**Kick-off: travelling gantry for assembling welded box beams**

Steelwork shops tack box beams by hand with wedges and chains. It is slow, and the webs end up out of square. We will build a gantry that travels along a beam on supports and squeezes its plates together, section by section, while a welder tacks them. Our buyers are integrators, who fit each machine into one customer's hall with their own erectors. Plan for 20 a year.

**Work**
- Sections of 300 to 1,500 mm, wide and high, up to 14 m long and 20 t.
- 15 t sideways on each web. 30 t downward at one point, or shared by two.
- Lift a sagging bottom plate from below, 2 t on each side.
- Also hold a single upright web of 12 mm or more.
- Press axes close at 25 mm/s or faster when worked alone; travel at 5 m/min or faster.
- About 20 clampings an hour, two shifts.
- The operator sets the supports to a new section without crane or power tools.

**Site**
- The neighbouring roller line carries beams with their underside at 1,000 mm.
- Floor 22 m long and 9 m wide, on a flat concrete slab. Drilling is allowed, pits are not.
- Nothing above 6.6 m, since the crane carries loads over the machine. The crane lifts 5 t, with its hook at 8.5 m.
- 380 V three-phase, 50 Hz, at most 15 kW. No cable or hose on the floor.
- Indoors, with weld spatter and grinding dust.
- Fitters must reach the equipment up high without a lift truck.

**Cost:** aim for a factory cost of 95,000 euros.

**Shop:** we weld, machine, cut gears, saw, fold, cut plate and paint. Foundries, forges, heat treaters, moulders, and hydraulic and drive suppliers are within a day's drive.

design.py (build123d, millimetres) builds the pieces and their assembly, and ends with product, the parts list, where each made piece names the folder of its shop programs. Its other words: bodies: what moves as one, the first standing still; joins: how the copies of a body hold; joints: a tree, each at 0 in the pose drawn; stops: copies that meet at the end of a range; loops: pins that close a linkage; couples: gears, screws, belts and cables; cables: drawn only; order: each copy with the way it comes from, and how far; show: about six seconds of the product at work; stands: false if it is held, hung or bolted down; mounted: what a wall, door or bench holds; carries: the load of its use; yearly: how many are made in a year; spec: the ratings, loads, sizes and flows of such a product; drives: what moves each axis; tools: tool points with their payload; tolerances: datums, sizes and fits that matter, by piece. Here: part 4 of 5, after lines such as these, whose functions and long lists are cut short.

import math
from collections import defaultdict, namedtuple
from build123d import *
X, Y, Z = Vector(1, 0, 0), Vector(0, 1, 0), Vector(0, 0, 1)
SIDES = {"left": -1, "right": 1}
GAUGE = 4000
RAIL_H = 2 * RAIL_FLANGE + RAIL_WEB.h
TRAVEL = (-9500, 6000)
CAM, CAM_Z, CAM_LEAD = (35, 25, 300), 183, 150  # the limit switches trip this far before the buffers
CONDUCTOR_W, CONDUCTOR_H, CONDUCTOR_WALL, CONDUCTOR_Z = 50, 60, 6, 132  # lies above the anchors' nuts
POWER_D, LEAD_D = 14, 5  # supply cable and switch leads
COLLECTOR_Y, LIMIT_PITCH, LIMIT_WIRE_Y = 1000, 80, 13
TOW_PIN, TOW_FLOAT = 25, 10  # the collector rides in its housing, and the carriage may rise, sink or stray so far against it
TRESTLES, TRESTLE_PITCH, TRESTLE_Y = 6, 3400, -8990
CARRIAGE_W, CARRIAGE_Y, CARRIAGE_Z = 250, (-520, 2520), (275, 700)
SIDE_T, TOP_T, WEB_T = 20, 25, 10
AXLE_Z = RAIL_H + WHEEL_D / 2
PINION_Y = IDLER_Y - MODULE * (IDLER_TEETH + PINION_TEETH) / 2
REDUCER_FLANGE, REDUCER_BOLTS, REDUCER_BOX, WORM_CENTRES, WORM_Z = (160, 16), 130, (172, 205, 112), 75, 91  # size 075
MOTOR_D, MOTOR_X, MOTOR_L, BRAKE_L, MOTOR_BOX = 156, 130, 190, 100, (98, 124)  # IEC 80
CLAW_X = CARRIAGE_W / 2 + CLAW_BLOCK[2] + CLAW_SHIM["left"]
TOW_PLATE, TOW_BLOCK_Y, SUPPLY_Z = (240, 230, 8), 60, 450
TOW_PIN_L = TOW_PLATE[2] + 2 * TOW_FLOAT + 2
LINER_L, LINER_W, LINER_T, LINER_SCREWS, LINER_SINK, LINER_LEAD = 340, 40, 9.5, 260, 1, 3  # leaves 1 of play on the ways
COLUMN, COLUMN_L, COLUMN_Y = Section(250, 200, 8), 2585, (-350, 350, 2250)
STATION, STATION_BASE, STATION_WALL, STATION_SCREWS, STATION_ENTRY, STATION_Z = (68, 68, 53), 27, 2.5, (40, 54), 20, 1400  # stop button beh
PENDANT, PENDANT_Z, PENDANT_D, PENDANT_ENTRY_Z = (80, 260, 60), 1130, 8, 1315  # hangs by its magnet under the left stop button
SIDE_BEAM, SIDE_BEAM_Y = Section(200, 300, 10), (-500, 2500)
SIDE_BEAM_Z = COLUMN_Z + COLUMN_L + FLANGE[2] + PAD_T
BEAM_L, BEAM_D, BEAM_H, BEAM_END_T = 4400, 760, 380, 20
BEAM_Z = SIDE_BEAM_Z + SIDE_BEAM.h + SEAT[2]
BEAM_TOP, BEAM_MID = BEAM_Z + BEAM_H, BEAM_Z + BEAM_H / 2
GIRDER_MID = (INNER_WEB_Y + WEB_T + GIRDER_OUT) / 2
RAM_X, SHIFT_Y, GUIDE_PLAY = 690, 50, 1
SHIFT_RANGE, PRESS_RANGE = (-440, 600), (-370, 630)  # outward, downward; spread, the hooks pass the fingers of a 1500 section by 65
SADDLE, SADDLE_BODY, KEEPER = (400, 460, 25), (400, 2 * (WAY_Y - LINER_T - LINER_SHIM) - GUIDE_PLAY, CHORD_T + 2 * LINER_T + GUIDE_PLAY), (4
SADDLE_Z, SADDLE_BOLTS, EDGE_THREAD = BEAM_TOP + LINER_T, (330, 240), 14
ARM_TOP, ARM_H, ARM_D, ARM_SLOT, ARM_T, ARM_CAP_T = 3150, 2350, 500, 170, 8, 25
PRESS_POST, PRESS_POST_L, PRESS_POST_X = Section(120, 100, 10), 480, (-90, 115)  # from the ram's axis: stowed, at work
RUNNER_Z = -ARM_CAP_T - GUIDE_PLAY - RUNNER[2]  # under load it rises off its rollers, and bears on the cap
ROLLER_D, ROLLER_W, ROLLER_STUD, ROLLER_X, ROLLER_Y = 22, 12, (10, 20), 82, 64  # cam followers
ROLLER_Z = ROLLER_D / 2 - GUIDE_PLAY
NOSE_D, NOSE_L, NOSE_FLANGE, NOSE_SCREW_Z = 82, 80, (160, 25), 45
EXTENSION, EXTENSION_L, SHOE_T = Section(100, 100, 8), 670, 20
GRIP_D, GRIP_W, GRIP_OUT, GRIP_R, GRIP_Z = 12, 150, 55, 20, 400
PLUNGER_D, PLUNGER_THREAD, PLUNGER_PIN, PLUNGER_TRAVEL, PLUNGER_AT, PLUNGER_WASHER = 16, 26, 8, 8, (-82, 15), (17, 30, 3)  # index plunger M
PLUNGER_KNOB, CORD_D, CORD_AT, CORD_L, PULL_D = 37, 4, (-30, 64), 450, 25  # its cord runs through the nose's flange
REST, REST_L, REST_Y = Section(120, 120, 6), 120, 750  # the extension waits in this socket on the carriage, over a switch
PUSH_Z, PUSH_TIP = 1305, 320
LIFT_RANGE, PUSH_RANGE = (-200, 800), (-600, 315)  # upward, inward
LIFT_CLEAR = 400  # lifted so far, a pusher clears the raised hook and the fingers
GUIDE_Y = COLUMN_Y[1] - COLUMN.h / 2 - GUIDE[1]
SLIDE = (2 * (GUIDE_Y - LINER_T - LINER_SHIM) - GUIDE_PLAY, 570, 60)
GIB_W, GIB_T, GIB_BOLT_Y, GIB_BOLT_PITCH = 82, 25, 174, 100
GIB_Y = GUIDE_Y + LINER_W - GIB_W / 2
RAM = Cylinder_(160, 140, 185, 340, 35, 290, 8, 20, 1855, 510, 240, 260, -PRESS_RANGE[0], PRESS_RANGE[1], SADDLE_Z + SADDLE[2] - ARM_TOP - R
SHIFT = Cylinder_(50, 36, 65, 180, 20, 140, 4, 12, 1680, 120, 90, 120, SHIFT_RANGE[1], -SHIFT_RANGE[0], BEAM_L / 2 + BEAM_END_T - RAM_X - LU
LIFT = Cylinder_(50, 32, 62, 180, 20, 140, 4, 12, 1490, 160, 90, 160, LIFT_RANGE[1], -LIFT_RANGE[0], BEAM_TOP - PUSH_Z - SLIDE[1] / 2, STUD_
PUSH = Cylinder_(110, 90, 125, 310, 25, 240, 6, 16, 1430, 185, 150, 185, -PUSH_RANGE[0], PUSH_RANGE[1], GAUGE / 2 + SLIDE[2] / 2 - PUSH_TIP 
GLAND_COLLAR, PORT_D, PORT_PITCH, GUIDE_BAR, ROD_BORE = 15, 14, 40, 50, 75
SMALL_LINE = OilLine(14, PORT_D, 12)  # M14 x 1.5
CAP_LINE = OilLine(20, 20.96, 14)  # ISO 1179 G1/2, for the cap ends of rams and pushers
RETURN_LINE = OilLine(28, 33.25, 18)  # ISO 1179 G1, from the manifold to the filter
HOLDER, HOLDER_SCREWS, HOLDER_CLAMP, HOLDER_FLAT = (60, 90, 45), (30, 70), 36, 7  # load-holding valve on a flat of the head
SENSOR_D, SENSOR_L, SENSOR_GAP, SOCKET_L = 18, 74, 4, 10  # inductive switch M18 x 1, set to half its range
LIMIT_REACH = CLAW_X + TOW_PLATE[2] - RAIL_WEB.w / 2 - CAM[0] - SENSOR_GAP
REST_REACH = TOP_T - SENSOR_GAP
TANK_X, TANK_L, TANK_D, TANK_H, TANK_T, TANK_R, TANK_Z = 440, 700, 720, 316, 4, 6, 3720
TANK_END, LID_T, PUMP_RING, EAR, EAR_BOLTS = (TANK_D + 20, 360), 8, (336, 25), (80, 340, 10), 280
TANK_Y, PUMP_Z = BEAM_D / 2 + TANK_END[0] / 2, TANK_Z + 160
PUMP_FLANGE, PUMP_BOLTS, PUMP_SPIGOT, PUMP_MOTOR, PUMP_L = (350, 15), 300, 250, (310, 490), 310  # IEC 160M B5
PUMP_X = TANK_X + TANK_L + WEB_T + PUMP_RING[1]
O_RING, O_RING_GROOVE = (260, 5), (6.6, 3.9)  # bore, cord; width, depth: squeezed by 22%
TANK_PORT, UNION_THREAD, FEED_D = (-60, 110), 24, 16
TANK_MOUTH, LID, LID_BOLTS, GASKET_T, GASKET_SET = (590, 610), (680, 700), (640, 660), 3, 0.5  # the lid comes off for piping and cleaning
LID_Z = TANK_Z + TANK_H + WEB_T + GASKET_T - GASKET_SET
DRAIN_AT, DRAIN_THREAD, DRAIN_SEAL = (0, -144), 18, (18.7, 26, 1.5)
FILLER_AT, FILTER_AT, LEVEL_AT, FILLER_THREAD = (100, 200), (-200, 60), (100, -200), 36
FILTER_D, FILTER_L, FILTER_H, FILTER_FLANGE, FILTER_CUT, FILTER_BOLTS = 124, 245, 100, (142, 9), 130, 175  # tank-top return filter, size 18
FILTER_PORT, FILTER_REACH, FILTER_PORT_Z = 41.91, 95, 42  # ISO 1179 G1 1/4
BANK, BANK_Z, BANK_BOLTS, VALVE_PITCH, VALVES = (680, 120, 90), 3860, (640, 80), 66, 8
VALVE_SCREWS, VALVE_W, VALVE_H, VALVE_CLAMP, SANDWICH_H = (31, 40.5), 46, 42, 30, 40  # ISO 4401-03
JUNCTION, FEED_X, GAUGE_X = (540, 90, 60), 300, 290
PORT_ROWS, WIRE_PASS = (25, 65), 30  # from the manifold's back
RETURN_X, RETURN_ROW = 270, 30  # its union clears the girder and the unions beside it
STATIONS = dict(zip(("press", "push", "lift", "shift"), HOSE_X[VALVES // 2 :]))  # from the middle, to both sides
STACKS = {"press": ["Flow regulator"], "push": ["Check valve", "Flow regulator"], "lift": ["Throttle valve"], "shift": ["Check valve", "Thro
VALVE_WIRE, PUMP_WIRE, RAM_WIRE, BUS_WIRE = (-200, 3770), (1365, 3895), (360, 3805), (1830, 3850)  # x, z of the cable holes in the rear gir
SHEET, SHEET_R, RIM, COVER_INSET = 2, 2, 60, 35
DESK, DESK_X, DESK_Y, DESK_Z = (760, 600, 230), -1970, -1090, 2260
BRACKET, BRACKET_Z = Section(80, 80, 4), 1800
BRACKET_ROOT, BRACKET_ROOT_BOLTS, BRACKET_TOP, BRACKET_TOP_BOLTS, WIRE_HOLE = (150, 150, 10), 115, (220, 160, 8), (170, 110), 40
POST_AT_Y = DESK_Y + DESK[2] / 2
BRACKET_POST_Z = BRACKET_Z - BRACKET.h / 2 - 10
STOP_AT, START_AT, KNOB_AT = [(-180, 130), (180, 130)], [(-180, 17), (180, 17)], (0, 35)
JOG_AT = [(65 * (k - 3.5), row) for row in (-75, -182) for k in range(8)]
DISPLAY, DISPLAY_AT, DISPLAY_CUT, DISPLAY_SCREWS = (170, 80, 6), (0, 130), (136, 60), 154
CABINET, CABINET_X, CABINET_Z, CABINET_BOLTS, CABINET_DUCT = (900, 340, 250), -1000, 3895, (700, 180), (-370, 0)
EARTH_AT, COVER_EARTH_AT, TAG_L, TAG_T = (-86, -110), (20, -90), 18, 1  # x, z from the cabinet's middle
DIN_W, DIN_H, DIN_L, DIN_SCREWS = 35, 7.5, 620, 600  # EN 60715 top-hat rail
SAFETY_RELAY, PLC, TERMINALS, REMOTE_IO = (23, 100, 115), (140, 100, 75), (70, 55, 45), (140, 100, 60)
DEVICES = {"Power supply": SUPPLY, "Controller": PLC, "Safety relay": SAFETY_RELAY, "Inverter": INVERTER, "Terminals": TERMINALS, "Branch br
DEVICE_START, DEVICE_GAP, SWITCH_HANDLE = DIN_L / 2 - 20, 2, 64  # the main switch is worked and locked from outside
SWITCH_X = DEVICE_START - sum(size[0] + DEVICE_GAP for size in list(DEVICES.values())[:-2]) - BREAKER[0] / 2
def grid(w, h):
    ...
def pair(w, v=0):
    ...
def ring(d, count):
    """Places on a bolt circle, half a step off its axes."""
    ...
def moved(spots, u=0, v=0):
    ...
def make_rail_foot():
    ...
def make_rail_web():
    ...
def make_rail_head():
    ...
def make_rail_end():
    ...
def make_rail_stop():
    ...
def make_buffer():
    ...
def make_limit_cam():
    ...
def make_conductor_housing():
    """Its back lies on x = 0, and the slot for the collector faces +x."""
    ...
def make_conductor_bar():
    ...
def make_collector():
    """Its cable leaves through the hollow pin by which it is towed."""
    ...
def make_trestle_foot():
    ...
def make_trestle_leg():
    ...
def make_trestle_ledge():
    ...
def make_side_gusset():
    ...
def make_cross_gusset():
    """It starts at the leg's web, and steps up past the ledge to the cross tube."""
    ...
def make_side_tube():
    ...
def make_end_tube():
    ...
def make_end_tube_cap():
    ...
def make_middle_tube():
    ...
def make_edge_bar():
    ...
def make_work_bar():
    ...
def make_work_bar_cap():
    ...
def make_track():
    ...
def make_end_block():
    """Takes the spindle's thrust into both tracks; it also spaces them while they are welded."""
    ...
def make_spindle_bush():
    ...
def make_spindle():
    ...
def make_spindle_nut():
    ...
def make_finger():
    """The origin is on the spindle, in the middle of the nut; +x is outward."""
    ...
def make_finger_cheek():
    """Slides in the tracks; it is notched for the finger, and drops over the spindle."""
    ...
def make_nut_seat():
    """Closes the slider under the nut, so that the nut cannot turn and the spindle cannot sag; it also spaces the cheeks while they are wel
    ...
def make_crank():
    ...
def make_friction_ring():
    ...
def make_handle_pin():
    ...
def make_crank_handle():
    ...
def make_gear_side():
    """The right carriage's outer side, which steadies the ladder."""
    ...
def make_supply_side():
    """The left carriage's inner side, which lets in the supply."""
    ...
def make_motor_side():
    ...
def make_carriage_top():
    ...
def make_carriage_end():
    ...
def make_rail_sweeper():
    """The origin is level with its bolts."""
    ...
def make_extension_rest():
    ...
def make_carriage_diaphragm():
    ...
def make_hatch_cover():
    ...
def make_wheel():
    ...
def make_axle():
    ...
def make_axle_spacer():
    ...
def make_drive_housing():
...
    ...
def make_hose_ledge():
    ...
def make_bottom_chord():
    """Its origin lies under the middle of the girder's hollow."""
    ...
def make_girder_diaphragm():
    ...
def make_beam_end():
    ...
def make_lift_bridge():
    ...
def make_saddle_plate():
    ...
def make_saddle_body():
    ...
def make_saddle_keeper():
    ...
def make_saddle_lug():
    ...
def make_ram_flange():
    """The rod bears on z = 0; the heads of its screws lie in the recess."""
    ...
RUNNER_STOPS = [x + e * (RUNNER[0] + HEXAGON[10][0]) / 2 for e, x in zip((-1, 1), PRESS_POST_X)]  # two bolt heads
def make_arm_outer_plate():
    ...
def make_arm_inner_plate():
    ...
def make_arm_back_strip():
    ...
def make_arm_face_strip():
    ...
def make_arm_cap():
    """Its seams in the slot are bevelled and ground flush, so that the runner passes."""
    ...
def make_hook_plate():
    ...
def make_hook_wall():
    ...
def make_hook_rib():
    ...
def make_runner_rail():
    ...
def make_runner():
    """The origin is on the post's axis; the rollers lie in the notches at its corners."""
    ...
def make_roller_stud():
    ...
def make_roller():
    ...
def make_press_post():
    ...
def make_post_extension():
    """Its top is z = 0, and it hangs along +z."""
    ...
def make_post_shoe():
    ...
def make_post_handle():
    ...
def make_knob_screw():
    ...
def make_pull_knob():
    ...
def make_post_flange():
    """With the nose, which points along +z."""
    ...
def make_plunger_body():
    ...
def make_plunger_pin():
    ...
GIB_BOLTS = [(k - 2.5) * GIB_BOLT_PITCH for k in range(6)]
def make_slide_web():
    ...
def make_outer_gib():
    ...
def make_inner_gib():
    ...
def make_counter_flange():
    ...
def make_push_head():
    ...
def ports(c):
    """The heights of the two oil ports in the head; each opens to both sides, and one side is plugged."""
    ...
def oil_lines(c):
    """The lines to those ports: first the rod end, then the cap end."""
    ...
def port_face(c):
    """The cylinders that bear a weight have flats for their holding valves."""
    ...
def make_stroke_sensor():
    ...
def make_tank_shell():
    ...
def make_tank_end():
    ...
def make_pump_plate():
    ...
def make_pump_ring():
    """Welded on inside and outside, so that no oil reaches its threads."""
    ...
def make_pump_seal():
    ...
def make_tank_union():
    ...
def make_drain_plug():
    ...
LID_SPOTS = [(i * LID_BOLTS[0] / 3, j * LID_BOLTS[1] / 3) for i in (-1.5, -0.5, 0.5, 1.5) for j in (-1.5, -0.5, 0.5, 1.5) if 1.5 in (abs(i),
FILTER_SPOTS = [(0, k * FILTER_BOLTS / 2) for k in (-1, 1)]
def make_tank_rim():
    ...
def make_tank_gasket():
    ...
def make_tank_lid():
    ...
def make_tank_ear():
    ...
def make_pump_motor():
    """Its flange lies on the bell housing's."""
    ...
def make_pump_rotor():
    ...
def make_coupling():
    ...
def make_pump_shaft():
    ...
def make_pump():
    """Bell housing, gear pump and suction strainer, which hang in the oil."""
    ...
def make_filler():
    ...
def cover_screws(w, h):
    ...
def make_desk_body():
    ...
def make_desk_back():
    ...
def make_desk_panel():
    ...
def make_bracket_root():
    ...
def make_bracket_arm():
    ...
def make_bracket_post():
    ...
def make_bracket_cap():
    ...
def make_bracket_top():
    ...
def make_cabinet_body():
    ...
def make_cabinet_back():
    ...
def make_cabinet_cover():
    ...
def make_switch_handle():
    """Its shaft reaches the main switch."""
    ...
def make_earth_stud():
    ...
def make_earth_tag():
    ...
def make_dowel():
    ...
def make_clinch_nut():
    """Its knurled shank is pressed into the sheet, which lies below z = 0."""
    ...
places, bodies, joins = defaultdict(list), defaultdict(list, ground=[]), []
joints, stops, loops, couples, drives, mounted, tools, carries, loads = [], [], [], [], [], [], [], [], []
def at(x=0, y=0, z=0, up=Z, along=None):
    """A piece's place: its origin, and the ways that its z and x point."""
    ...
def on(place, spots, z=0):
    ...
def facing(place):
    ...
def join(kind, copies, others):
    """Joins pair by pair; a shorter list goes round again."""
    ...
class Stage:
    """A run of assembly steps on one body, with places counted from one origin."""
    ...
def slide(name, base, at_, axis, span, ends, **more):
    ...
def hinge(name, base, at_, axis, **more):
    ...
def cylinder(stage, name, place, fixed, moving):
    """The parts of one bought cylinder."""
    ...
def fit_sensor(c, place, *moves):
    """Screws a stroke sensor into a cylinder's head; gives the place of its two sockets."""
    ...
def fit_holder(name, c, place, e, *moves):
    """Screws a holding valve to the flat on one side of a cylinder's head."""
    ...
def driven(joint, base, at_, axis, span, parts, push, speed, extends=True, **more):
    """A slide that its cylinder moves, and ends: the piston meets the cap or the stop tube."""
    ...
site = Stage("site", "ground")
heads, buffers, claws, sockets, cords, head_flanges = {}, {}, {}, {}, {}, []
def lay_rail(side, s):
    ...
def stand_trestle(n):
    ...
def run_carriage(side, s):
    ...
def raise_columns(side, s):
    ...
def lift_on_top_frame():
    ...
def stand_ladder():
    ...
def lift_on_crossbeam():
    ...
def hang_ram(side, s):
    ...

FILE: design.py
def hang_post(side, s, arm, cap):
    """With its extension it presses sections of 300 to 900, and without it those of 900 to 1500; the hook stays under them."""
    name, plunger, stowed = f"post {side}", f"plunger {side}", arm * Pos(PRESS_POST_X[0], 0, RUNNER_Z)
    stop = lambda u: site.screw("Bolt M10x20", [arm * at(u, 0, -ARM_CAP_T, -Z, Y)])
    rear = stop(RUNNER_STOPS[0])
    post, nose = Stage(f"{side} post", name, stowed), at(z=-PRESS_POST_L, up=-Z)
    runner = post.put("Runner", at())
    tube = post.put("Press post", at(z=-PRESS_POST_L), -Z * 100, weld=[runner])
    post.put("Post flange", nose, -Z * 100, weld=[tube])
    for k, (u, v) in enumerate(grid(2 * ROLLER_X, 2 * ROLLER_Y)):
        roller, seat = f"roller {k + 1} {side}", at(u, v, ROLLER_Z, Y * v / ROLLER_Y)
        post.step(post.copy("Roller stud", seat) + post.copy("Roller", seat, roller), facing(seat) * 60)
        hinge(roller, name, (stowed * seat).position, Y)
    site.fit(post, -s * X * 480, -Y * 1500)
    front = stop(RUNNER_STOPS[1])

    site.body = name
    site.put("Plunger washer", stowed * at(*PLUNGER_AT, up=-Z), -Z * 100)
    seat = stowed * at(*PLUNGER_AT, -PLUNGER_WASHER[2], -Z)
    pin = site.copy("Plunger pin", seat, plunger)
    site.step(site.copy("Plunger body", seat) + pin, -Z * 100)
    eye = -PRESS_POST_L - NOSE_FLANGE[1]
    end = eye - CORD_L
    site.put("Pull knob", stowed * at(*CORD_AT, end), -Z * 100, body=f"pull {side}")
    cord = [(*PLUNGER_AT, -PLUNGER_WASHER[2] - PLUNGER_KNOB), (*PLUNGER_AT, -120), (PLUNGER_AT[0], CORD_AT[1], -260), (*CORD_AT, 60 - PRESS_POST_L), (*CORD_AT, eye)]
    cords[side] = [[(stowed * Pos(spot)).position for spot in part] for part in (cord, [(*CORD_AT, end + PULL_D), (*CORD_AT, end - PULL_D / 2)])]

    extension = Stage(f"{side} extension", name, stowed * nose * Pos(0, 0, NOSE_FLANGE[1]))
    tube = extension.put("Post extension", at())
    shoe = extension.put("Post shoe", at(z=EXTENSION_L), Z * 100, weld=[tube])
    extension.put("Post handle", at(-EXTENSION.w / 2, 0, GRIP_Z, -Y, Z), -X * 100, weld=[tube])
    site.fit(extension, -Z * 100, -s * X * 480, -Y * 1500)
    site.screw("Knob screw", [extension.origin * at(-EXTENSION.w / 2, 0, NOSE_SCREW_Z, -X)], 200)
    reach = PRESS_POST_X[1] - PRESS_POST_X[0]
    slide(name, f"press {side}", stowed.position, -s * X, (0, reach), [runner + rear, runner + front], after={plunger: PLUNGER_TRAVEL}, holds_by=pin + cap)
    slide(plunger, name, seat.position, -Z, (0, PLUNGER_TRAVEL), [])
    joints.append({"name": f"pull {side}", "type": "ball", "on": plunger, "moves": f"pull {side}", "at": list(cords[side][0][-1]), "axis": list(Z), "slack": True})  # the knob hangs on its cord
    # The post presses when it is out, so its load stands there.
    loads.append({"on": shoe[0], "newtons": 294000, "way": [0, 0, 1], "at": list(extension.origin.position - s * X * reach - Z * (EXTENSION_L + SHOE_T))})


def fit_pusher(side, s):
    lift, push, x = f"lift {side}", f"push {side}", s * GAUGE / 2
    site.body, place = "travel", at(x, 0, BEAM_TOP)
    parts = site.step(cylinder(site, "Lift", place, "travel", lift), Z * 4500)
    site.screw("Bolt M12x40", on(place, ring(LIFT.circle, LIFT.bolts), LIFT.flange_t))
    sockets[lift] = fit_sensor(LIFT, place, -s * X * 250, Z * 400)
    fit_holder("Lift holding valve", LIFT, place, -s, -s * X * 200, Z * 400)
    driven(lift, "travel", (x, 0, PUSH_Z), Z, LIFT_RANGE, parts, 8600, 50, extends=False, after={push: PUSH_RANGE[0]})  # it pulls upward, at 75 bar

    site.body, face = lift, SLIDE[2] / 2
    web = Stage(f"{side} slide", lift, at(x, 0, PUSH_Z))
    web.put("Slide web", at(-face, up=X))
    web.line_edges([at(0, j * SLIDE[0] / 2, 0, j * Y, Z) for j in (-1, 1)])
    site.fit(web, -Z * 50, s * X * 2000)
    for name, e in (("Inner gib", -s), ("Outer gib", s)):
        for j in (-1, 1):
            gib_ = Stage(f"{side} {name.lower()} {j}", lift, at(x + e * face, 0, PUSH_Z))
            gib_.put(name, at(0, j * GIB_Y, 0, e * X, j * Y))
            gib_.line([at(0, j * (GUIDE_Y + LINER_W / 2), 0, -e * X, Z)], GIB_T)
            site.fit(gib_, *([e * X * 200, -Y * j * GIB_Y, Z * 1000, -Y * 3000] if e != s else [e * X * 2000]))
    site.screw("Bolt M16x110", on(at(x + s * (face + GIB_T), 0, PUSH_Z, s * X), [spot for z in GIB_BOLTS for spot in pair(2 * GIB_BOLT_Y, z)]), 300)
    site.put("Counter flange", at(x - s * face, 0, PUSH_Z, -s * X, Z), -s * X * 200, Z * 1000, -Y * 3000)
    pusher, place = Stage(f"{side} pusher", push), at(x + s * face, 0, PUSH_Z, s * X, -s * Z)
    parts = pusher.step(cylinder(pusher, "Push", place, lift, push))
    head = pusher.put("Push head", at(s * PUSH_TIP, 0, PUSH_Z, s * X), -s * X * 100)
    site.fit(pusher, s * X * 3700)
    site.screw("Bolt M16x110", on(place, ring(PUSH.circle, PUSH.bolts), PUSH.flange_t), 300)
    sockets[push] = fit_sensor(PUSH, place, -s * X * 200, -Y * 1500)
    driven(push, lift, (s * PUSH_TIP, 0, PUSH_Z), -s * X, PUSH_RANGE, parts, 152000, 48)  # at 160 bar
    loads.append({"on": head[0], "newtons": 147000, "way": [s, 0, 0], "at": [s * PUSH_TIP, 0, PUSH_Z]})


def hang_power_pack():
    tank = Stage("tank", "travel")
    shell = tank.put("Tank shell", at(TANK_X, TANK_Y, TANK_Z, X))
    ends = tank.put("Tank end", at(TANK_X - WEB_T, TANK_Y, PUMP_Z, X), -X * 100, weld=[shell]) + tank.put("Pump plate", at(TANK_X + TANK_L, TANK_Y, PUMP_Z, X), X * 100, weld=[shell])
    rim = at(TANK_X + TANK_L / 2, TANK_Y, TANK_Z + TANK_H)
    tank.put("Tank rim", rim, Z * 100, weld=[shell, ends])
    tank.put("Pump ring", at(PUMP_X - PUMP_RING[1], TANK_Y, PUMP_Z, X), X * 100, weld=[ends[1:]])
    ears = [at(x, BEAM_D / 2, PUMP_Z, Y) for x in EAR_X]
    tank.put("Tank ear", ears, -Y * 100, weld=[ends])
    end = at(TANK_X - WEB_T, TANK_Y, PUMP_Z, -X, -Y)
    tank.screw("Tank union", on(end, [(-TANK_PORT[0], TANK_PORT[1])]))
    tank.screw("Drain seal", on(end, [DRAIN_AT]))
    tank.screw("Drain plug", on(end, [DRAIN_AT], DRAIN_SEAL[2]))
    place = at(PUMP_X, TANK_Y, PUMP_Z, X)
    pump, seat = tank.sub("pump"), place * Pos(0, 0, PUMP_FLANGE[1])
    shaft = pump.copy("Pump shaft", place, "pump")
    pump.step(pump.copy("Pump", place) + shaft)
    pump.put("Pump seal", place * Pos(0, 0, O_RING_GROOVE[1] / 2), -X * 500)
    tank.fit(pump, X * 500)
    coupling, rotor = tank.put("Coupling", place, X * 200, body="pump"), tank.copy("Pump rotor", seat, "pump")
    tank.step(tank.copy("Pump motor", seat) + rotor, X * 150)
    join("press", coupling, shaft + rotor)
    hinge("pump", "travel", place.position, X)
    for e in (-1, 1):
        tank.put("Bolt M16x50", on(place, [(u, v) for u, v in ring(PUMP_BOLTS, 4) if e * v > 0], 2 * PUMP_FLANGE[1]), X * 52, e * Z * 300)
    # The pump is piped to the union through the open mouth, and then the lid goes on.
    lid = at(TANK_X + TANK_L / 2, TANK_Y, LID_Z)
    tank.put("Tank gasket", rim * Pos(0, 0, WEB_T - GASKET_SET / 2), Z * 100)
    tank.put("Tank lid", lid, Z * 100)
    tank.screw("Bolt M8x20", on(lid, LID_SPOTS, LID_T))
    tank.screw("Filler", on(lid, [FILLER_AT], LID_T))
    tank.screw("Level switch", on(lid, [LEVEL_AT], LID_T), 250)
    tank.screw("Return filter", on(lid, [FILTER_AT], LID_T), FILTER_L + 50)
    tank.screw("Bolt M10x20", on(lid, moved(FILTER_SPOTS, *FILTER_AT), LID_T + FILTER_FLANGE[1]))
    site.fit(tank, Y * 100, Z * 2500)
    site.screw("Bolt M10x20", [bolt for ear in ears for bolt in on(ear, EAR_SPOTS, EAR[2])])
    join("press", site.put("Pump grommet", at(PUMP_WIRE[0], BEAM_D / 2, PUMP_WIRE[1], Y), Y * 30, Z * 400), ["Rear web-1"])
    bank, place = Stage("valve bank", "travel"), at(0, BEAM_D / 2, BANK_Z, Y, -X)
    bank.put("Manifold", place)
    for axis, stack in STACKS.items():
        stations, screw = pair(2 * STATIONS[axis]), "Valve screw" if len(stack) > 1 else "Short valve screw"
        for k, valve in enumerate([*stack, "Solenoid valve"]):
            bank.put(valve, on(place, stations, BANK[2] + k * SANDWICH_H), Y * 100)
        bank.screw(screw, on(place, [spot for u, _ in stations for spot in moved(grid(*VALVE_SCREWS), u)], BANK[2] + k * SANDWICH_H + VALVE_CLAMP), 200)
    bank.screw("Gauge", on(place, [(-GAUGE_X, 0)], BANK[2]), 150)
    site.fit(bank, Y * 100, Z * 2500)
    site.screw("Bolt M10x100", on(place, grid(*BANK_BOLTS), BANK[2]), 800)


def clip_on(stage, sheet, back, devices):
    """Screws a top-hat rail to an enclosure's back, and clips the devices on side by side; gives the place and size of each."""
    way = facing(back) * 300
    stage.clinch(sheet, back * Pos(0, 0, -SHEET), pair(DIN_SCREWS))
    rail = stage.put("Top-hat rail", back, way)
    stage.screw("Rail screw", on(back, pair(DIN_SCREWS), 1), 300)
    x, found = -DEVICE_START, {}
    for name, size in devices.items():
        found[name] = back * Pos(x + size[0] / 2, 0, DIN_H), size
        join("snap", stage.put(name, back * Pos(x + size[0] / 2, 0), way), rail)
        x += size[0] + DEVICE_GAP
    return found


def hang_cabinet():
    cabinet, front = Stage("cabinet", "travel"), BEAM_D / 2 + CABINET[2]
    body = cabinet.put("Cabinet body", at(CABINET_X, front, CABINET_Z, -Y))
    cabinet.clinch(body, at(CABINET_X, front - SHEET, CABINET_Z, Y), cover_screws(*CABINET[:2]))
    sheet = cabinet.put("Cabinet back", at(CABINET_X, BEAM_D / 2 + SHEET, CABINET_Z, -Y), -Y * 100, weld=[body])
    back = at(CABINET_X, BEAM_D / 2 + SHEET, CABINET_Z, Y, -X)
    found = clip_on(cabinet, sheet, back, DEVICES)
    site.fit(cabinet, Y * 100, Z * 2500)
    site.screw("Bolt M8x16", on(back, grid(*CABINET_BOLTS)), 350)
    duct = at(CABINET_X + CABINET_DUCT[0], BEAM_D / 2 + SHEET, CABINET_Z + CABINET_DUCT[1], Y)
    join("press", site.put("Duct grommet", duct, Y * 150, X * 60, Y * 300), ["Rear web-1"])
    # The earth screw bonds cabinet and gantry, and the cover has a stud of its own; both sit on bare metal.
    earth = at(CABINET_X + EARTH_AT[0], BEAM_D / 2 + SHEET, CABINET_Z + EARTH_AT[1], Y, Z)
    site.put("Earth tag", earth, Y * 200, Z * 20, Y * 200)
    site.put("Earth screw", earth * Pos(0, 0, TAG_T), Y * 200, Z * 20, Y * 200)
    cover, outside = Stage("cabinet cover", "travel"), at(CABINET_X, front + SHEET, CABINET_Z, -Y)
    sheet, stud = cover.put("Cabinet cover", outside), outside * Pos(*COVER_EARTH_AT) * Rot(0, 0, 180)
    join("press", cover.put("Earth stud", stud, Y * 40), sheet)
    cover.put("Earth tag", stud * Pos(0, 0, SHEET), -Y * 40)
    cover.put("Earth nut", stud * Pos(0, 0, SHEET + TAG_T), -Y * 40)
    cover.put("Switch handle", outside * Pos(SWITCH_X, 0) * Rot(180, 0, 0), Y * 200)
    cover.put("Switch nut", outside * Pos(SWITCH_X, 0, SHEET), -Y * 200)
    site.fit(cover, Y * 300)
    site.screw("Panel screw", on(outside * Rot(180, 0, 0), cover_screws(*CABINET[:2])))
    return found


def hang_control_box():
    bracket, root = Stage("bracket", "travel"), at(DESK_X, COLUMN_Y[0] - COLUMN.h / 2, BRACKET_Z, -Y)
    plate = bracket.put("Bracket root", root)
    arm = bracket.put("Bracket arm", root * Pos(0, 0, BRACKET_ROOT[2]), -Y * 100, weld=[plate])
    post = bracket.put("Bracket post", at(DESK_X, POST_AT_Y, BRACKET_POST_Z), -Y * 100, weld=[arm])
    bracket.put("Bracket cap", at(DESK_X, POST_AT_Y, BRACKET_POST_Z, -Z), -Z * 100, weld=[post])
    floor = at(DESK_X, POST_AT_Y, DESK_Z - DESK[1] / 2)
    top = bracket.put("Bracket top", floor * Pos(0, 0, -BRACKET_TOP[2]), Z * 100, weld=[post])
    site.fit(bracket, -Y * 1000)
    site.screw("Bolt M8x20", on(root, grid(BRACKET_ROOT_BOLTS, BRACKET_ROOT_BOLTS), BRACKET_ROOT[2]))
    desk, rear = Stage("control box", "travel"), DESK_Y + DESK[2] - SHEET
    body = desk.put("Control box body", at(DESK_X, DESK_Y, DESK_Z, Y, -X))
    desk.clinch(body, at(DESK_X, DESK_Y + SHEET, DESK_Z, -Y), cover_screws(*DESK[:2]))
    sheet = desk.put("Control box back", at(DESK_X, rear, DESK_Z, Y), Y * 100, weld=[body])
    found = clip_on(desk, sheet, at(DESK_X, rear, DESK_Z, -Y), {"Remote inputs": REMOTE_IO, "Terminals": TERMINALS})
    site.fit(desk, Z * 100, -Y * 1000)
    site.put("Bolt M8x10", on(floor, grid(*BRACKET_TOP_BOLTS), SHEET), Z * 100, -Y * 500)
    join("press", site.put("Box grommet", floor * Pos(0, 0, SHEET), Z * 100, -Y * 500), top)
    panel, front = Stage("panel", "travel"), at(DESK_X, DESK_Y, DESK_Z, -Y)
    panel.clinch(panel.put("Control panel", front), front, moved(pair(DISPLAY_SCREWS), *DISPLAY_AT))
    for name, block, spots in (("Emergency stop", "Stop contacts", STOP_AT), ("Start button", "Start contacts", START_AT), ("Speed knob", "Potentiometer", [KNOB_AT]), ("Jog button", "Jog contacts", JOG_AT)):
        panel.put(name, on(front, spots, SHEET), -Y * 80)
        panel.put(block, on(front, spots), Y * 80)
    display = front * Pos(*DISPLAY_AT, SHEET)
    panel.step(panel.copy("Display case", display) + panel.copy("Display glass", display), -Y * 100)
    panel.screw("Display screw", on(display, pair(DISPLAY_SCREWS), DISPLAY[2]))
    site.fit(panel, -Y * 300)
    site.screw("Panel screw", on(front, cover_screws(*DESK[:2]), SHEET))
    return found


for side, s in SIDES.items():
    lay_rail(side, s)
site.body = "travel"
motors = {side: run_carriage(side, s) for side, s in SIDES.items()}
for n in range(1, TRESTLES + 1):
    stand_trestle(n)
for side, s in SIDES.items():
    raise_columns(side, s)
lift_on_top_frame()
stand_ladder()
lift_on_crossbeam()
for side, s in SIDES.items():
    hang_ram(side, s)
for side, s in SIDES.items():
    fit_pusher(side, s)
site.body = "travel"
hang_power_pack()
in_cabinet, in_box = hang_cabinet(), hang_control_box()

# The gantry travels only with its hooks lifted and spread and its pushers drawn back.
PARKED = {f"{axis} {side}": value for axis, value in (("lift", LIFT_CLEAR), ("push", PUSH_RANGE[0]), ("shift", SHIFT_RANGE[1]), ("press", PRESS_RANGE[0])) for side in SIDES}
slide("travel", "ground", (0, 0, RAIL_H), Y, TRAVEL, [[claws["left", 1, end], buffers["left", end]] for end in (-1, 1)], after=PARKED)
joints.insert(0, joints.pop())
# Two motors of 5.1 N m; 60 : 1 worm at 62%, 68 : 19 spur train at 95%, on wheels of 290: 4450 N each, at 5.9 m/min.
drives.append({"joint": "travel", "by": list(motors["left"]), "rated": 8900, "peak": 17800, "speed": 99, "brake": True})


# ---------------------------------------------------------------- hoses and cables
#
# Supply rails
#   380 V, 3 phases and earth, 30 A: the hall's lockable isolator > feed box > conductor rail > collector > 4G6 > main switch (40 A).
#   From there to the pump starter, and by the branch breaker (10 A) to the inverter and the power supply.
#   24 V, 10 A: power supply > terminals > controller, safety relay, valve coils, switches and control box.
# Loads and inputs
#   Pump motor, 11 kW 22 A: pump starter (25 A), by 4G4. Any jog button starts it, and it stops after a minute at rest.
#   Two travel motors, 0.75 kW 2 A each, with brakes and thermal switches: inverter (5.5 A), its brake output and an input, by one 4G1.5 + 4 x 0.5 each.
#   Sixteen valve coils, 1.3 A each, six at a time, and the proportional relief valve: controller outputs (2 A), by the multicore to the junction box.
#   Pressure switch and oil level switch: controller inputs, by the same multicore.
#   Eight stroke sensors and the two rams' pressure sensors: the controller's CAN bus, by four M12 leads that loop from sensor to sensor.
#   Two travel limit switches: controller inputs, by one M12 lead each.
#   Jog buttons (two for each cylinder), start buttons (one for each way of travel), speed knob and display: remote inputs, by the control cable.
#   Two switches under the extensions' rests: controller inputs, by the columns' multicores.
#   Five stop buttons, in series: safety relay, by two pairs of the control cable and of each column's multicore.
#   That relay drops the pump starter, the inverter's torque and the coils' 24 V. Every button works only while it is held.
#   The operator places the gantry by eye, so the travel has no encoder.
# Interlocks
#   The gantry travels only with both rams up and spread, and both pushers lifted and back.
#   Where a pusher reaches into an arm's slot, ram and lift stop 30 before the hook or the post would meet it, and shift and push do not enter any nearer.
#   The post counts as long unless its extension stands in the rest.
# Oil
#   Pump > manifold > solenoid valve > throttle or flow regulator > cylinder, and back > manifold > return filter > tank. They meter in, and set each speed.
#   Rams and pushers have thick rods, so a fixed, pressure-compensated regulator lets only 8 l/min into each rod end, whatever the load.
#   A ram then draws back at 28 mm/s and gives off 34 l/min, a pusher at 42 mm/s and 24 l/min. Return line and filter take all four at once.
#   Rams and lifts bear a weight, so their holding valves are flanged on the cylinders, with no hose between. Pushers and shifts have check valves on the manifold.
#   The relief valve is open at rest, and the controller sets it. A ram gets 150 bar less what the other one holds, so both together never pass 30 t.
#   One pusher alone gets 30 bar, and so cannot tear the fingers out; 160 bar come only while both are jogged.
#   Shift, lift and a pusher that draws back get 75 bar; the lifts are lowered at 40 bar at most, which their thin rods bear.
#   The lines are steel tube in the open: 16 x 2 from the pump, 20 x 2.5 to the cap ends of rams and pushers, 14 x 2 to the other ports, and 28 x 1.5 to the filter.
#   The rolling loops are compact two-wire hose EN 857 2SC in burst sleeves: DN12 to the cap ends (bore 12.7, 275 bar, good for a radius of 130), and DN6 to the rod ends.
#   Hoses and lead of each loop are strapped together.

cables = []
HOSE_D, BEND = SMALL_LINE.d, 3.2  # radius of a bend, in diameters
LANES, LEVELS = {"push": 270, "lift": 290, "shift": 310}, (BEAM_TOP + 20, BEAM_TOP + 40)  # y and z of the tubes on the rear girder
EXITS = {"push": 1660, "lift": 1780}  # where they turn into the slot, beyond the saddles' reach
LOOP_X, LOOP_Y, LOOP_Z = 1350, 165, 1150  # where the rams' and the pushers' hoses turn
ELBOW = 70  # their tubes stand so far out of the ports
MOTOR_CABLE_D, CONTROL_D, MULTICORE_D, WIRE_D = 10, 10, 12, 3
INNER_ROW, OUTER_ROW, STOP_ROW = 14, 24, 30  # the cables lie one above the other in the girder, so far from the middle one


def rounded(body, corners, radius):
    """Points and headings along straight runs that are joined by bends."""
    corners = [Vector(c) for c in corners]
    ways = [(b - a).normalized() for a, b in zip(corners, corners[1:])]
    points = [(corners[0], ways[0])]
    for corner, before, after in zip(corners[1:], ways, ways[1:]):
        setback = radius * math.tan(math.radians(before.get_angle(after)) / 2)
        points += [(corner - before * setback, before), (corner + after * setback, after)]
    points.append((corners[-1], ways[-1]))
    return [[body, [round(v, 1) for v in spot], [round(v, 3) for v in way]] for spot, way in points]


def run(d, corners, moving=None, finish="black rubber", body="travel"):
    """A hose or cable on the gantry; "moving" is the body and the corners beyond a free loop."""
    cables.append({"d": d, "finish": finish, "through": rounded(body, corners, BEND * d) + (rounded(*moving, BEND * d) if moving else [])})


def hoses(side, s):
    rail = s * GAUGE / 2
    for row, (top, port_y) in enumerate(zip(LEVELS, PORT_ROWS)):
        rise = lambda axis, y: [(s * STATIONS[axis], BEAM_D / 2 + port_y, z) for z in (BANK_Z + BANK[1] / 2, top)] + [(s * STATIONS[axis], y, top)]
        lane = lambda axis, x, y, z: [*rise(axis, LANES[axis]), (x, LANES[axis], top), (x, y, top), (x, y, z)]
        y, port, valve = 140 - 25 * row, SADDLE_Z + SADDLE[2] + ports(RAM)[row], s * (RAM_X + port_face(RAM) + HOLDER[2])
        run(oil_lines(RAM)[row].d, [*rise("press", y), (s * STATIONS["press"], y, port), (s * 150, LOOP_Y, port), (s * LOOP_X, LOOP_Y, port)],
            (f"shift {side}", [(s * LOOP_X, -LOOP_Y, port), (valve + s * ELBOW, -LOOP_Y, port), (valve + s * ELBOW, 0, port), (valve, 0, port)]))
        run(HOSE_D, lane("shift", s * (BEAM_L / 2 + BEAM_END_T + ports(SHIFT)[row]), SHIFT_Y, BEAM_MID + SHIFT.head / 2))
        port = BEAM_TOP + ports(LIFT)[row]
        run(HOSE_D, [*lane("lift", s * (EXITS["lift"] + PORT_PITCH * row), 0, port), (rail - s * (port_face(LIFT) + HOLDER[2]), 0, port)])
        y, z, port, down = SIDE_HOSE_Y, BEAM_MID + 30 * (1 + row), rail + s * (SLIDE[2] / 2 + ports(PUSH)[row]), rail + s * CAP_LINE.d * (row - 0.5)
        over = PUSH_Z + PUSH.head / 2 + ELBOW
        run(oil_lines(PUSH)[row].d, [*lane("push", s * (EXITS["push"] + PORT_PITCH * row), y, z), (down, y, z), (down, y, SIDE_BEAM_Z - 50), (port, y, SIDE_BEAM_Z - 450), (port, y, LOOP_Z)],
            (f"lift {side}", [(port, -y, LOOP_Z), (port, -y, over), (port, 0, over), (port, 0, PUSH_Z + PUSH.head / 2)]))


def feed_hoses():
    """The return line to the filter's head, and the pressure line from the pump."""
    pump, y, z = PUMP_X - PUMP_L, TANK_Y + TANK_PORT[0], PUMP_Z + TANK_PORT[1]
    inlet = Vector(TANK_X + TANK_L / 2 + FILTER_AT[0] - FILTER_REACH, TANK_Y + FILTER_AT[1], LID_Z + LID_T + FILTER_PORT_Z)
    in_tank = [Vector(pump - 95, y, z), (pump - 95, TANK_Y - 20, PUMP_Z), (pump, TANK_Y - 20, PUMP_Z)]
    for d, x, row, ends in ((RETURN_LINE.d, RETURN_X, RETURN_ROW, [inlet]), (FEED_D, FEED_X, PORT_ROWS[1], in_tank)):
        run(d, [(x, BEAM_D / 2 + row, BANK_Z + BANK[1] / 2), (x, BEAM_D / 2 + row, ends[0].Z), (x, ends[0].Y, ends[0].Z), *ends])


def face(device, u=0, v=0):
    """A plug on a device's front."""
    place, size = device
    return (place * Pos(u, v, size[2])).position


def terminal(device, edge, u, depth):
    """A terminal in a device's upper (1) or lower (-1) row."""
    place, size = device
    return (place * Pos(u, edge * size[1] / 2, depth)).position


def link(d, first, second, edge, height, depth, finish):
    """Wires from a terminal of one device, over its neighbours, to a terminal of another."""
    a, b = (terminal(device, edge, u, depth) for device, u in (first, second))
    z = first[0][0].position.Z + edge * height
    run(d, [a, (a.X, a.Y, z), (b.X, b.Y, z), b], finish=finish)


def from_cabinet(device, u, way, up):
    """From a device through the duct into the rear girder, where the cable turns left (-1) or right (1)."""
    plug, x, y = face(in_cabinet[device], u, up), CABINET_X + CABINET_DUCT[0] + 9 * way, BEAM_D / 2 + 216 - 10 * way
    return [plug, (plug.X, y, plug.Z), (x, y, plug.Z), (x, GIRDER_MID, plug.Z)]


def down_column(x, z, foot):
    """From the girder through the side beam and the middle column into the carriage."""
    return [(x, GIRDER_MID, z), (x, GIRDER_MID, SIDE_BEAM_Z + 240), (x, COLUMN_Y[1], SIDE_BEAM_Z + 60), (x, COLUMN_Y[1], foot)]


def carriage_cables():
    left, tow = -GAUGE / 2, CLAW_X - GAUGE / 2
    x, slack = tow + 75, COLLECTOR_Y + 50
    run(POWER_D, [*from_cabinet("Main switch", 17, -1, 0), *down_column(left, CABINET_Z, SUPPLY_Z), (left, COLLECTOR_Y, SUPPLY_Z), (x, COLLECTOR_Y, SUPPLY_Z), (x, slack, SUPPLY_Z - 90)],
        ("collector", [(x, slack, CONDUCTOR_Z + 90), (x, COLLECTOR_Y, CONDUCTOR_Z), (tow + TOW_PIN_L - TOW_FLOAT, COLLECTOR_Y, CONDUCTOR_Z)]))
    for e in (-1, 1):
        up, y, switch = e * OUTER_ROW, COLLECTOR_Y + e * LIMIT_WIRE_Y, Vector(tow + TOW_PLATE[2] + SENSOR_L - LIMIT_REACH + SOCKET_L, COLLECTOR_Y + e * LIMIT_PITCH, CAM_Z)
        run(LEAD_D, [*from_cabinet("Controller", -20, -1, up), *down_column(left - up, CABINET_Z + up, SUPPLY_Z), (left - up, y, SUPPLY_Z),
                     (switch.X + 20, y, SUPPLY_Z), switch + X * 20, switch])
    box_y, box_z = PINION_Y - MOTOR_X - (MOTOR_L + MOTOR_BOX[0]) / 2, AXLE_Z + WORM_CENTRES + 100
    for s in SIDES.values():
        x, z = s * GAUGE / 2 - INNER_ROW, CABINET_Z + INNER_ROW
        run(MOTOR_CABLE_D, [*from_cabinet("Inverter", 20 * s, s, INNER_ROW), *down_column(x, z, box_z), (x, box_y, box_z)])

def stop_leads(s):
    """Down a middle column, and out through its back into the stop button's box; from there to the rest's switch and the pendant."""
    rail, y, z, back = s * GAUGE / 2, COLUMN_Y[1] + 50, STATION_Z + 5, COLUMN_Y[1] + COLUMN.h / 2
    x, contacts = rail + s * STOP_ROW, back + STATION[2] - 16
    run(LEAD_D, [*from_cabinet("Safety relay", 6 * s, s, STOP_ROW), *down_column(x, CABINET_Z + STOP_ROW, z + 160), (x, y, z + 110), (rail, y, z + 60), (rail, y, z), (rail, contacts, z)])
    x, switch = rail + 7, Vector(rail, REST_Y, CARRIAGE_Z[1] - TOP_T - SENSOR_L + REST_REACH - SOCKET_L)
    run(LEAD_D, [(x, contacts, STATION_Z), (x, y - 20, STATION_Z), (x, y - 20, switch.Z - 60), switch - Z * 60, switch])
    if s < 0:
        z, out, foot = STATION_Z - 5, back + PENDANT[2] / 2, PENDANT_Z - PENDANT[1] / 2
        run(PENDANT_D, [(rail, contacts, z), (rail, y, z), (rail, y, PENDANT_ENTRY_Z), (rail, out + 10, PENDANT_ENTRY_Z), (rail - 90, out + 10, PENDANT_ENTRY_Z),
                        (rail - 90, out, foot - 100), (rail, out, foot - 100), (rail, out, foot)])


def control_cable():
    """Forward through the side beam, past the lift rod, down the front column and along the bracket."""
    left, y, z, end = -GAUGE / 2, COLUMN_Y[0], SIDE_BEAM_Z + SIDE_BEAM.h / 2, terminal(in_box["Terminals"], -1, 0, 16)
    girder = [(left + INNER_ROW, GIRDER_MID, CABINET_Z - INNER_ROW), (left + INNER_ROW, GIRDER_MID, z)]
    beam = [(left + 50, 200, z), (left + 50, -100, z), (left + 20, y, z)]
    column = [(left + 20, y, BRACKET_Z + 400), (DESK_X, y, BRACKET_Z + 100), (DESK_X, y, BRACKET_Z)]
    bracket = [(DESK_X, POST_AT_Y, BRACKET_Z), (DESK_X, POST_AT_Y, end.Z - 220), end - Z * 80, end]
    run(CONTROL_D, from_cabinet("Controller", -20, -1, -INNER_ROW) + girder + beam + column + bracket)


def power_pack_cables():
    x, z = PUMP_WIRE
    run(POWER_D, [*from_cabinet("Pump starter", 0, 1, 0), (x, GIRDER_MID, z), (x, TANK_Y - 0.55 * PUMP_MOTOR[0] - 45, z)])
    (x, z), up = VALVE_WIRE, 4 - OUTER_ROW
    run(MULTICORE_D, [*from_cabinet("Controller", 30, 1, up), (x, GIRDER_MID, CABINET_Z + up), (x, GIRDER_MID, z), (x, BEAM_D / 2, z)])
    lid, z = BEAM_D / 2 + JUNCTION[2], BANK_Z - BANK[1] / 2 - JUNCTION[1] + 20
    for axis, x in STATIONS.items():
        y = BEAM_D / 2 + BANK[2] + len(STACKS[axis]) * SANDWICH_H + VALVE_H + 22
        for e in (-1, 1):
            run(LEAD_D + 1, [(e * x, y, BANK_Z - 14), (e * x, y, z), (e * x, lid, z)])
    switch, x = Vector(TANK_X + TANK_L / 2 + LEVEL_AT[0] - 15, TANK_Y + LEVEL_AT[1], LID_Z + LID_T + 12), JUNCTION[0] / 2 - 15
    run(LEAD_D, [switch, (TANK_X - 70, switch.Y, switch.Z), (TANK_X - 70, switch.Y, z), (x, switch.Y, z), (x, lid, z)])


def sensor_leads(side, s):
    """One lead rolls with the ram's hoses; the other runs from the lift to the shift cylinder, and on with the pusher's hoses."""
    into = lambda axis, e, back=25: [sockets[f"{axis} {side}"] + Vector(e * s * 5, y) for y in (-back, 0)]  # each sensor has two sockets
    (x, z), y, up = RAM_WIRE, LOOP_Y + 20, -STOP_ROW if s < 0 else -INNER_ROW + 3
    run(LEAD_D, [*from_cabinet("Controller", 30, 1, up), (s * x, GIRDER_MID, CABINET_Z + up), (s * x, GIRDER_MID, z), (s * x, y, z), (s * LOOP_X, y, z)],
        (f"shift {side}", [(s * LOOP_X, -y, z), *into("press", 1, 45)]))
    plug, gauge = into("press", -1, 45), Vector(s * (RAM_X + port_face(RAM) + HOLDER[2] / 2), 0, SADDLE_Z + SADDLE[2] - RAM.port + HOLDER[1] / 2 + 30)
    z = gauge.Z + 30
    run(LEAD_D, [*plug[::-1], (plug[0].X, plug[0].Y, z), (gauge.X, plug[0].Y, z), (gauge.X, 0, z), gauge], body=f"shift {side}")

    (x, z), up, plug = BUS_WIRE, OUTER_ROW if s > 0 else -STOP_ROW, into("lift", -1, 35)
    girder = [(s * (x - 110), GIRDER_MID, CABINET_Z + up), (s * (x - 60), GIRDER_MID - 35, CABINET_Z + up), (s * x, GIRDER_MID - 35, z)]
    run(LEAD_D, [*from_cabinet("Controller", 15, s, up), *girder, (s * x, plug[0].Y, z), (plug[0].X, plug[0].Y, z), *plug])
    start, plug = into("lift", 1)[::-1], into("shift", -1, 75)
    run(LEAD_D, [*start, (plug[0].X, plug[0].Y, start[0].Z), *plug])
    start, y, z, rail = into("shift", 1, 40)[::-1], SIDE_HOSE_Y + HOSE_D, BEAM_Z + 80, s * GAUGE / 2
    end = sockets[f"push {side}"]
    run(LEAD_D, [*start, (start[1].X, start[1].Y, z), (start[1].X, y, z), (rail, y, z), (rail, y, SIDE_BEAM_Z - 50), (end.X, y, SIDE_BEAM_Z - 450), (end.X, y, LOOP_Z)],
        (f"lift {side}", [(end.X, -y, LOOP_Z), (end.X, -y, end.Z), end]))


def cabinet_wires():
    to = lambda name, u=0: (in_cabinet[name], u)
    link(9, to("Main switch", 12), to("Pump starter", 16), -1, 125, 30, "black rubber")
    link(6, to("Main switch", -4), to("Branch breaker", 10), -1, 90, 30, "black rubber")
    link(7, to("Branch breaker", -4), to("Inverter", 30), -1, 125, 45, "black rubber")
    link(6, to("Branch breaker", -18), to("Power supply"), -1, 145, 30, "black rubber")
    link(4, to("Main switch"), to("Terminals", 25), 1, 70, 16, "green plastic")  # the supply cable's earth core, which passes the switch by
    start, tag = terminal(in_cabinet["Terminals"], -1, 0, 16), Vector(CABINET_X + EARTH_AT[0], BEAM_D / 2 + SHEET + 2.5, CABINET_Z + EARTH_AT[1] + TAG_L)
    run(4, [start, start - Z * 15, tag + Z * 15, tag], finish="green plastic")
    start, tag = terminal(in_cabinet["Terminals"], -1, -20, 16), Vector(CABINET_X + COVER_EARTH_AT[0] - TAG_L, BEAM_D / 2 + CABINET[2] - 2.5, CABINET_Z + COVER_EARTH_AT[1])
    slack = [(start.X, start.Y), (start.X, start.Y + 80), (start.X - 140, start.Y + 80), (start.X - 140, tag.Y)]
    run(4, [start, *[(x, y, tag.Z) for x, y in slack], tag], finish="green plastic")
    link(5, to("Power supply", -15), to("Terminals", 5), 1, 150, 16, "blue plastic")
    link(5, to("Terminals", -10), to("Controller", -40), 1, 135, 16, "blue plastic")
    link(5, to("Terminals", -25), to("Safety relay"), 1, 115, 16, "blue plastic")
    link(4, to("Safety relay"), to("Pump starter"), 1, 115, 45, "red plastic")
    link(4, to("Safety relay"), to("Inverter", -35), 1, 110, 70, "red plastic")
    link(4, to("Safety relay"), to("Controller", 50), -1, 75, 40, "red plastic")
    link(5, to("Controller", 20), to("Inverter", -20), -1, 115, 20, "grey plastic")


def control_box_wires():
    inputs, terminals = in_box["Remote inputs"], in_box["Terminals"]
    link(6, (terminals, -20), (inputs, 40), 1, 80, 16, "grey plastic")
    back = lambda spot, depth=50: Vector(DESK_X + spot[0], DESK_Y + depth, DESK_Z + spot[1])
    signals = [(back(spot), face(inputs, 16 * (k % 8 - 3.5), -10 - 12 * (k // 8))) for k, spot in enumerate(JOG_AT)]
    signals += [(back(spot), face(inputs, 30 * (k - 1.5), 10)) for k, spot in enumerate((START_AT[0], KNOB_AT, START_AT[1]))]
    signals += [(back(DISPLAY_AT, 40 - SHEET), face(inputs, 45, 22))] + [(back(spot), face(terminals, 20 * e)) for e, spot in zip((-1, 1), STOP_AT)]
    for k, (start, end) in enumerate(signals):
        y = DESK_Y + 64 + 3.8 * k
        run(WIRE_D, [start, (start.X, y, start.Z), (end.X, y, end.Z), end], finish="blue plastic")
    # The common 24 V wire loops from block to block; the two stop buttons have a loop of their own.
    common = [START_AT[0], KNOB_AT, START_AT[1], *JOG_AT[7::-1], *JOG_AT[8:]]
    tag = Vector(9, 0, -12)
    jumpers = [(back(first) + tag, back(second) - tag, 60) for first, second in zip(common, common[1:])]
    for start, end, depth in [(face(terminals, 0, 14), back(common[0]) - tag, 150), (back(STOP_AT[0]) + tag, back(STOP_AT[1]) + tag, 60), *jumpers]:
        run(WIRE_D, [start, (start.X, DESK_Y + depth, start.Z), (end.X, DESK_Y + depth, end.Z), end], finish="red plastic")


for side, s in SIDES.items():
    hoses(side, s)
    sensor_leads(side, s)
    stop_leads(s)
    run(CORD_D, cords[side][0], (f"pull {side}", cords[side][1]), "red plastic", f"plunger {side}")
feed_hoses()
carriage_cables()
control_cable()
power_pack_cables()
cabinet_wires()
control_box_wires()


def copies(name, piece):
    return [piece.moved(place) for place in places[name]]


if __name__ == "__main__":
    assembly = Compound(children=[
        *copies("Rail foot", make_rail_foot()),  # Rail foot
        *copies("Rail web", make_rail_web()),  # Rail web
        *copies("Rail head", make_rail_head()),  # Rail head
        *copies("Rail end", make_rail_end()),  # Rail end
        *copies("Rail stop", make_rail_stop()),  # Rail stop
        *copies("Limit cam", make_limit_cam()),  # Limit cam
        *copies("Middle tube", make_middle_tube()),  # Middle tube
        *copies("Side tube", make_side_tube()),  # Side tube
        *copies("End tube", make_end_tube()),  # End tube
        *copies("End tube cap", make_end_tube_cap()),  # End tube cap
        *copies("Edge bar", make_edge_bar()),  # Edge bar
        *copies("Work bar", make_work_bar()),  # Work bar
        *copies("Track", make_track()),  # Track
        *copies("Trestle ledge", make_trestle_ledge()),  # Trestle ledge
        *copies("Trestle leg", make_trestle_leg()),  # Trestle leg
        *copies("Trestle foot", make_trestle_foot()),  # Trestle foot
        *copies("Cross gusset", make_cross_gusset()),  # Cross gusset
        *copies("Side gusset", make_side_gusset()),  # Side gusset
        *copies("Work bar cap", make_work_bar_cap()),  # Work bar cap
        *copies("End block", make_end_block()),  # End block
        *copies("Finger", make_finger()),  # Finger
        *copies("Finger cheek", make_finger_cheek()),  # Finger cheek
        *copies("Nut seat", make_nut_seat()),  # Nut seat
        *copies("Crank", make_crank()),  # Crank
        *copies("Carriage top", make_carriage_top()),  # Carriage top
        *copies("Motor side", make_motor_side()),  # Motor side
        *copies("Gear side", make_gear_side()),  # Gear side
        *copies("Supply side", make_supply_side()),  # Supply side
        *copies("Carriage diaphragm", make_carriage_diaphragm()),  # Carriage diaphragm
        *copies("Carriage end", make_carriage_end()),  # Carriage end
        *copies("Rail sweeper", make_rail_sweeper()),  # Rail sweeper
        *copies("Extension rest", make_extension_rest()),  # Extension rest
        *copies("Claw block", make_claw_block()),  # Claw block
        *copies("Guide shim", make_guide_shim()),  # Guide shim
        *copies("Float shim", make_float_shim()),  # Float shim
        *copies("Claw", make_claw()),  # Claw
        *copies("Claw lip", make_claw_lip()),  # Claw lip
        *copies("Hatch cover", make_hatch_cover()),  # Hatch cover
        *copies("Tow plate", make_tow_plate()),  # Tow plate
        *copies("Wheel", make_wheel()),  # Wheel
        *copies("Axle", make_axle()),  # Axle
        *copies("Axle spacer", make_axle_spacer()),  # Axle spacer
        *copies("Drive housing", make_drive_housing()),  # Drive housing
        *copies("Idle housing", make_idle_housing()),  # Idle housing
        *copies("Axle gear", make_axle_gear()),  # Axle gear
        *copies("Idler gear", make_idler_gear()),  # Idler gear
        *copies("Pinion", make_pinion()),  # Pinion
        *copies("Idler pin", make_idler_pin()),  # Idler pin
        *copies("Liner", make_liner()),  # Liner
        *copies("Liner shim", make_liner_shim()),  # Liner shim
        *copies("Column", make_column()),  # Column
        *copies("Desk column", make_desk_column()),  # Desk column
        *copies("Stop column", make_stop_column()),  # Stop column
        *copies("Pendant column", make_pendant_column()),  # Pendant column
        *copies("Column flange", make_column_flange()),  # Column flange
        *copies("Column rib", make_column_rib()),  # Column rib
        *copies("Guide bar", make_guide_bar()),  # Guide bar
        *copies("Front side beam", make_front_side_beam()),  # Front side beam
        *copies("Rear side beam", make_rear_side_beam()),  # Rear side beam
        *copies("Ladder side beam", make_ladder_side_beam()),  # Ladder side beam
        *copies("Side beam cap", make_side_beam_cap()),  # Side beam cap
        *copies("Column pad", make_column_pad()),  # Column pad
        *copies("Beam seat", make_beam_seat()),  # Beam seat
        *copies("Deck beam", make_deck_beam()),  # Deck beam
        *copies("Deck joist", make_deck_joist()),  # Deck joist
        *copies("Deck bearer", make_deck_bearer()),  # Deck bearer
        *copies("Deck plate", make_deck_plate()),  # Deck plate
        *copies("Handrail post", make_handrail_post()),  # Handrail post
        *copies("Rear handrail", make_rear_handrail()),  # Rear handrail
        *copies("Side handrail", make_side_handrail()),  # Side handrail
        *copies("Rear knee rail", make_rear_knee_rail()),  # Rear knee rail
        *copies("Side knee rail", make_side_knee_rail()),  # Side knee rail
        *copies("Gate handrail", make_gate_handrail()),  # Gate handrail
        *copies("Front handrail", make_front_handrail()),  # Front handrail
        *copies("Gate knee rail", make_gate_knee_rail()),  # Gate knee rail
        *copies("Ladder stile", make_ladder_stile()),  # Ladder stile
        *copies("Ladder rung", make_ladder_rung()),  # Ladder rung
        *copies("Ladder stay", make_ladder_stay()),  # Ladder stay
        *copies("Cage hoop", make_cage_hoop()),  # Cage hoop
        *copies("Cage strap", make_cage_strap()),  # Cage strap
        *copies("Landing", make_landing()),  # Landing
        *copies("Front web", make_front_web()),  # Front web
        *copies("Rear web", make_rear_web()),  # Rear web
        *copies("Front inner web", make_front_inner_web()),  # Front inner web
        *copies("Rear inner web", make_rear_inner_web()),  # Rear inner web
        *copies("Top chord", make_top_chord()),  # Top chord
        *copies("Bottom chord", make_bottom_chord()),  # Bottom chord
        *copies("Hose ledge", make_hose_ledge()),  # Hose ledge
        *copies("Girder diaphragm", make_girder_diaphragm()),  # Girder diaphragm
        *copies("Beam end", make_beam_end()),  # Beam end
        *copies("Lift bridge", make_lift_bridge()),  # Lift bridge
        *copies("Saddle plate", make_saddle_plate()),  # Saddle plate
        *copies("Saddle body", make_saddle_body()),  # Saddle body
        *copies("Saddle keeper", make_saddle_keeper()),  # Saddle keeper
        *copies("Saddle lug", make_saddle_lug()),  # Saddle lug
        *copies("Ram flange", make_ram_flange()),  # Ram flange
        *copies("Arm outer plate", make_arm_outer_plate()),  # Arm outer plate
        *copies("Arm inner plate", make_arm_inner_plate()),  # Arm inner plate
        *copies("Arm back strip", make_arm_back_strip()),  # Arm back strip
        *copies("Arm face strip", make_arm_face_strip()),  # Arm face strip
        *copies("Arm cap", make_arm_cap()),  # Arm cap
        *copies("Hook plate", make_hook_plate()),  # Hook plate
        *copies("Hook wall", make_hook_wall()),  # Hook wall
        *copies("Hook rib", make_hook_rib()),  # Hook rib
        *copies("Runner rail", make_runner_rail()),  # Runner rail
        *copies("Runner", make_runner()),  # Runner
        *copies("Press post", make_press_post()),  # Press post
        *copies("Post shoe", make_post_shoe()),  # Post shoe
        *copies("Post flange", make_post_flange()),  # Post flange
        *copies("Post extension", make_post_extension()),  # Post extension
        *copies("Post handle", make_post_handle()),  # Post handle
        *copies("Slide web", make_slide_web()),  # Slide web
        *copies("Outer gib", make_outer_gib()),  # Outer gib
        *copies("Inner gib", make_inner_gib()),  # Inner gib
        *copies("Counter flange", make_counter_flange()),  # Counter flange
        *copies("Push head", make_push_head()),  # Push head
        *copies("Tank shell", make_tank_shell()),  # Tank shell
        *copies("Tank end", make_tank_end()),  # Tank end
        *copies("Pump plate", make_pump_plate()),  # Pump plate
        *copies("Pump ring", make_pump_ring()),  # Pump ring
        *copies("Tank lid", make_tank_lid()),  # Tank lid
        *copies("Tank rim", make_tank_rim()),  # Tank rim
        *copies("Tank gasket", make_tank_gasket()),  # Tank gasket
        *copies("Tank ear", make_tank_ear()),  # Tank ear
        *copies("Control box body", make_desk_body()),  # Control box body
        *copies("Control box back", make_desk_back()),  # Control box back
        *copies("Control panel", make_desk_panel()),  # Control panel
        *copies("Bracket root", make_bracket_root()),  # Bracket root
        *copies("Bracket arm", make_bracket_arm()),  # Bracket arm
        *copies("Bracket post", make_bracket_post()),  # Bracket post
        *copies("Bracket cap", make_bracket_cap()),  # Bracket cap
        *copies("Bracket top", make_bracket_top()),  # Bracket top
        *copies("Cabinet body", make_cabinet_body()),  # Cabinet body
        *copies("Cabinet back", make_cabinet_back()),  # Cabinet back
        *copies("Cabinet cover", make_cabinet_cover()),  # Cabinet cover
        *copies("Buffer", make_buffer()),  # Buffer
        *copies("Conductor housing", make_conductor_housing()),  # Conductor housing
        *copies("Conductor bar", make_conductor_bar()),  # Conductor bar
        *copies("Collector", make_collector()),  # Collector
        *copies("Spindle", make_spindle()),  # Spindle
        *copies("Spindle nut", make_spindle_nut()),  # Spindle nut
        *copies("Spindle bush", make_spindle_bush()),  # Spindle bush
        *copies("Friction ring", make_friction_ring()),  # Friction ring
        *copies("Idler bush", make_idler_bush()),  # Idler bush
        *copies("Gearmotor case", make_gearmotor_case()),  # Gearmotor case
        *copies("Gearmotor stator", make_gearmotor_stator()),  # Gearmotor stator
        *copies("Gearmotor brake", make_gearmotor_brake()),  # Gearmotor brake
        *copies("Gearmotor rotor", make_gearmotor_rotor()),  # Gearmotor rotor
        *copies("Gearmotor output", make_gearmotor_output()),  # Gearmotor output
        *copies("Station base", make_station_base()),  # Station base
        *copies("Station lid", make_station_lid()),  # Station lid
        *copies("Plunger body", make_plunger_body()),  # Plunger body
        *copies("Plunger pin", make_plunger_pin()),  # Plunger pin
        *copies("Pull knob", make_pull_knob()),  # Pull knob
        *copies("Knob screw", make_knob_screw()),  # Knob screw
        *copies("Roller stud", make_roller_stud()),  # Roller stud
        *copies("Roller", make_roller()),  # Roller
        *copies("Handle pin", make_handle_pin()),  # Handle pin
        *copies("Crank handle", make_crank_handle()),  # Crank handle
        *copies("Gate hinge", make_gate_hinge()),  # Gate hinge
        *copies("Gate", make_gate()),  # Gate
        *copies("Pendant", make_pendant()),  # Pendant
        *copies("Switch handle", make_switch_handle()),  # Switch handle
        *copies("Grease nipple", make_grease_nipple()),  # Grease nipple
        *copies("Stroke sensor", make_stroke_sensor()),  # Stroke sensor
        *copies("Dowel", make_dowel()),  # Dowel
        *copies("Pump seal", make_pump_seal()),  # Pump seal
        *copies("Tank union", make_tank_union()),  # Tank union
        *copies("Drain plug", make_drain_plug()),  # Drain plug
        *copies("Earth stud", make_earth_stud()),  # Earth stud
        *copies("Earth tag", make_earth_tag()),  # Earth tag
        *copies("Tube plug", make_tube_plug()),  # Tube plug
        *copies("Pump motor", make_pump_motor()),  # Pump motor
        *copies("Pump rotor", make_pump_rotor()),  # Pump rotor
        *copies("Coupling", make_coupling()),  # Coupling
        *copies("Pump shaft", make_pump_shaft()),  # Pump shaft
        *copies("Clinch nut", make_clinch_nut()),  # Clinch nut
        *copies("Pump", make_pump()),  # Pump
        *copies("Filler", make_filler()),  # Filler
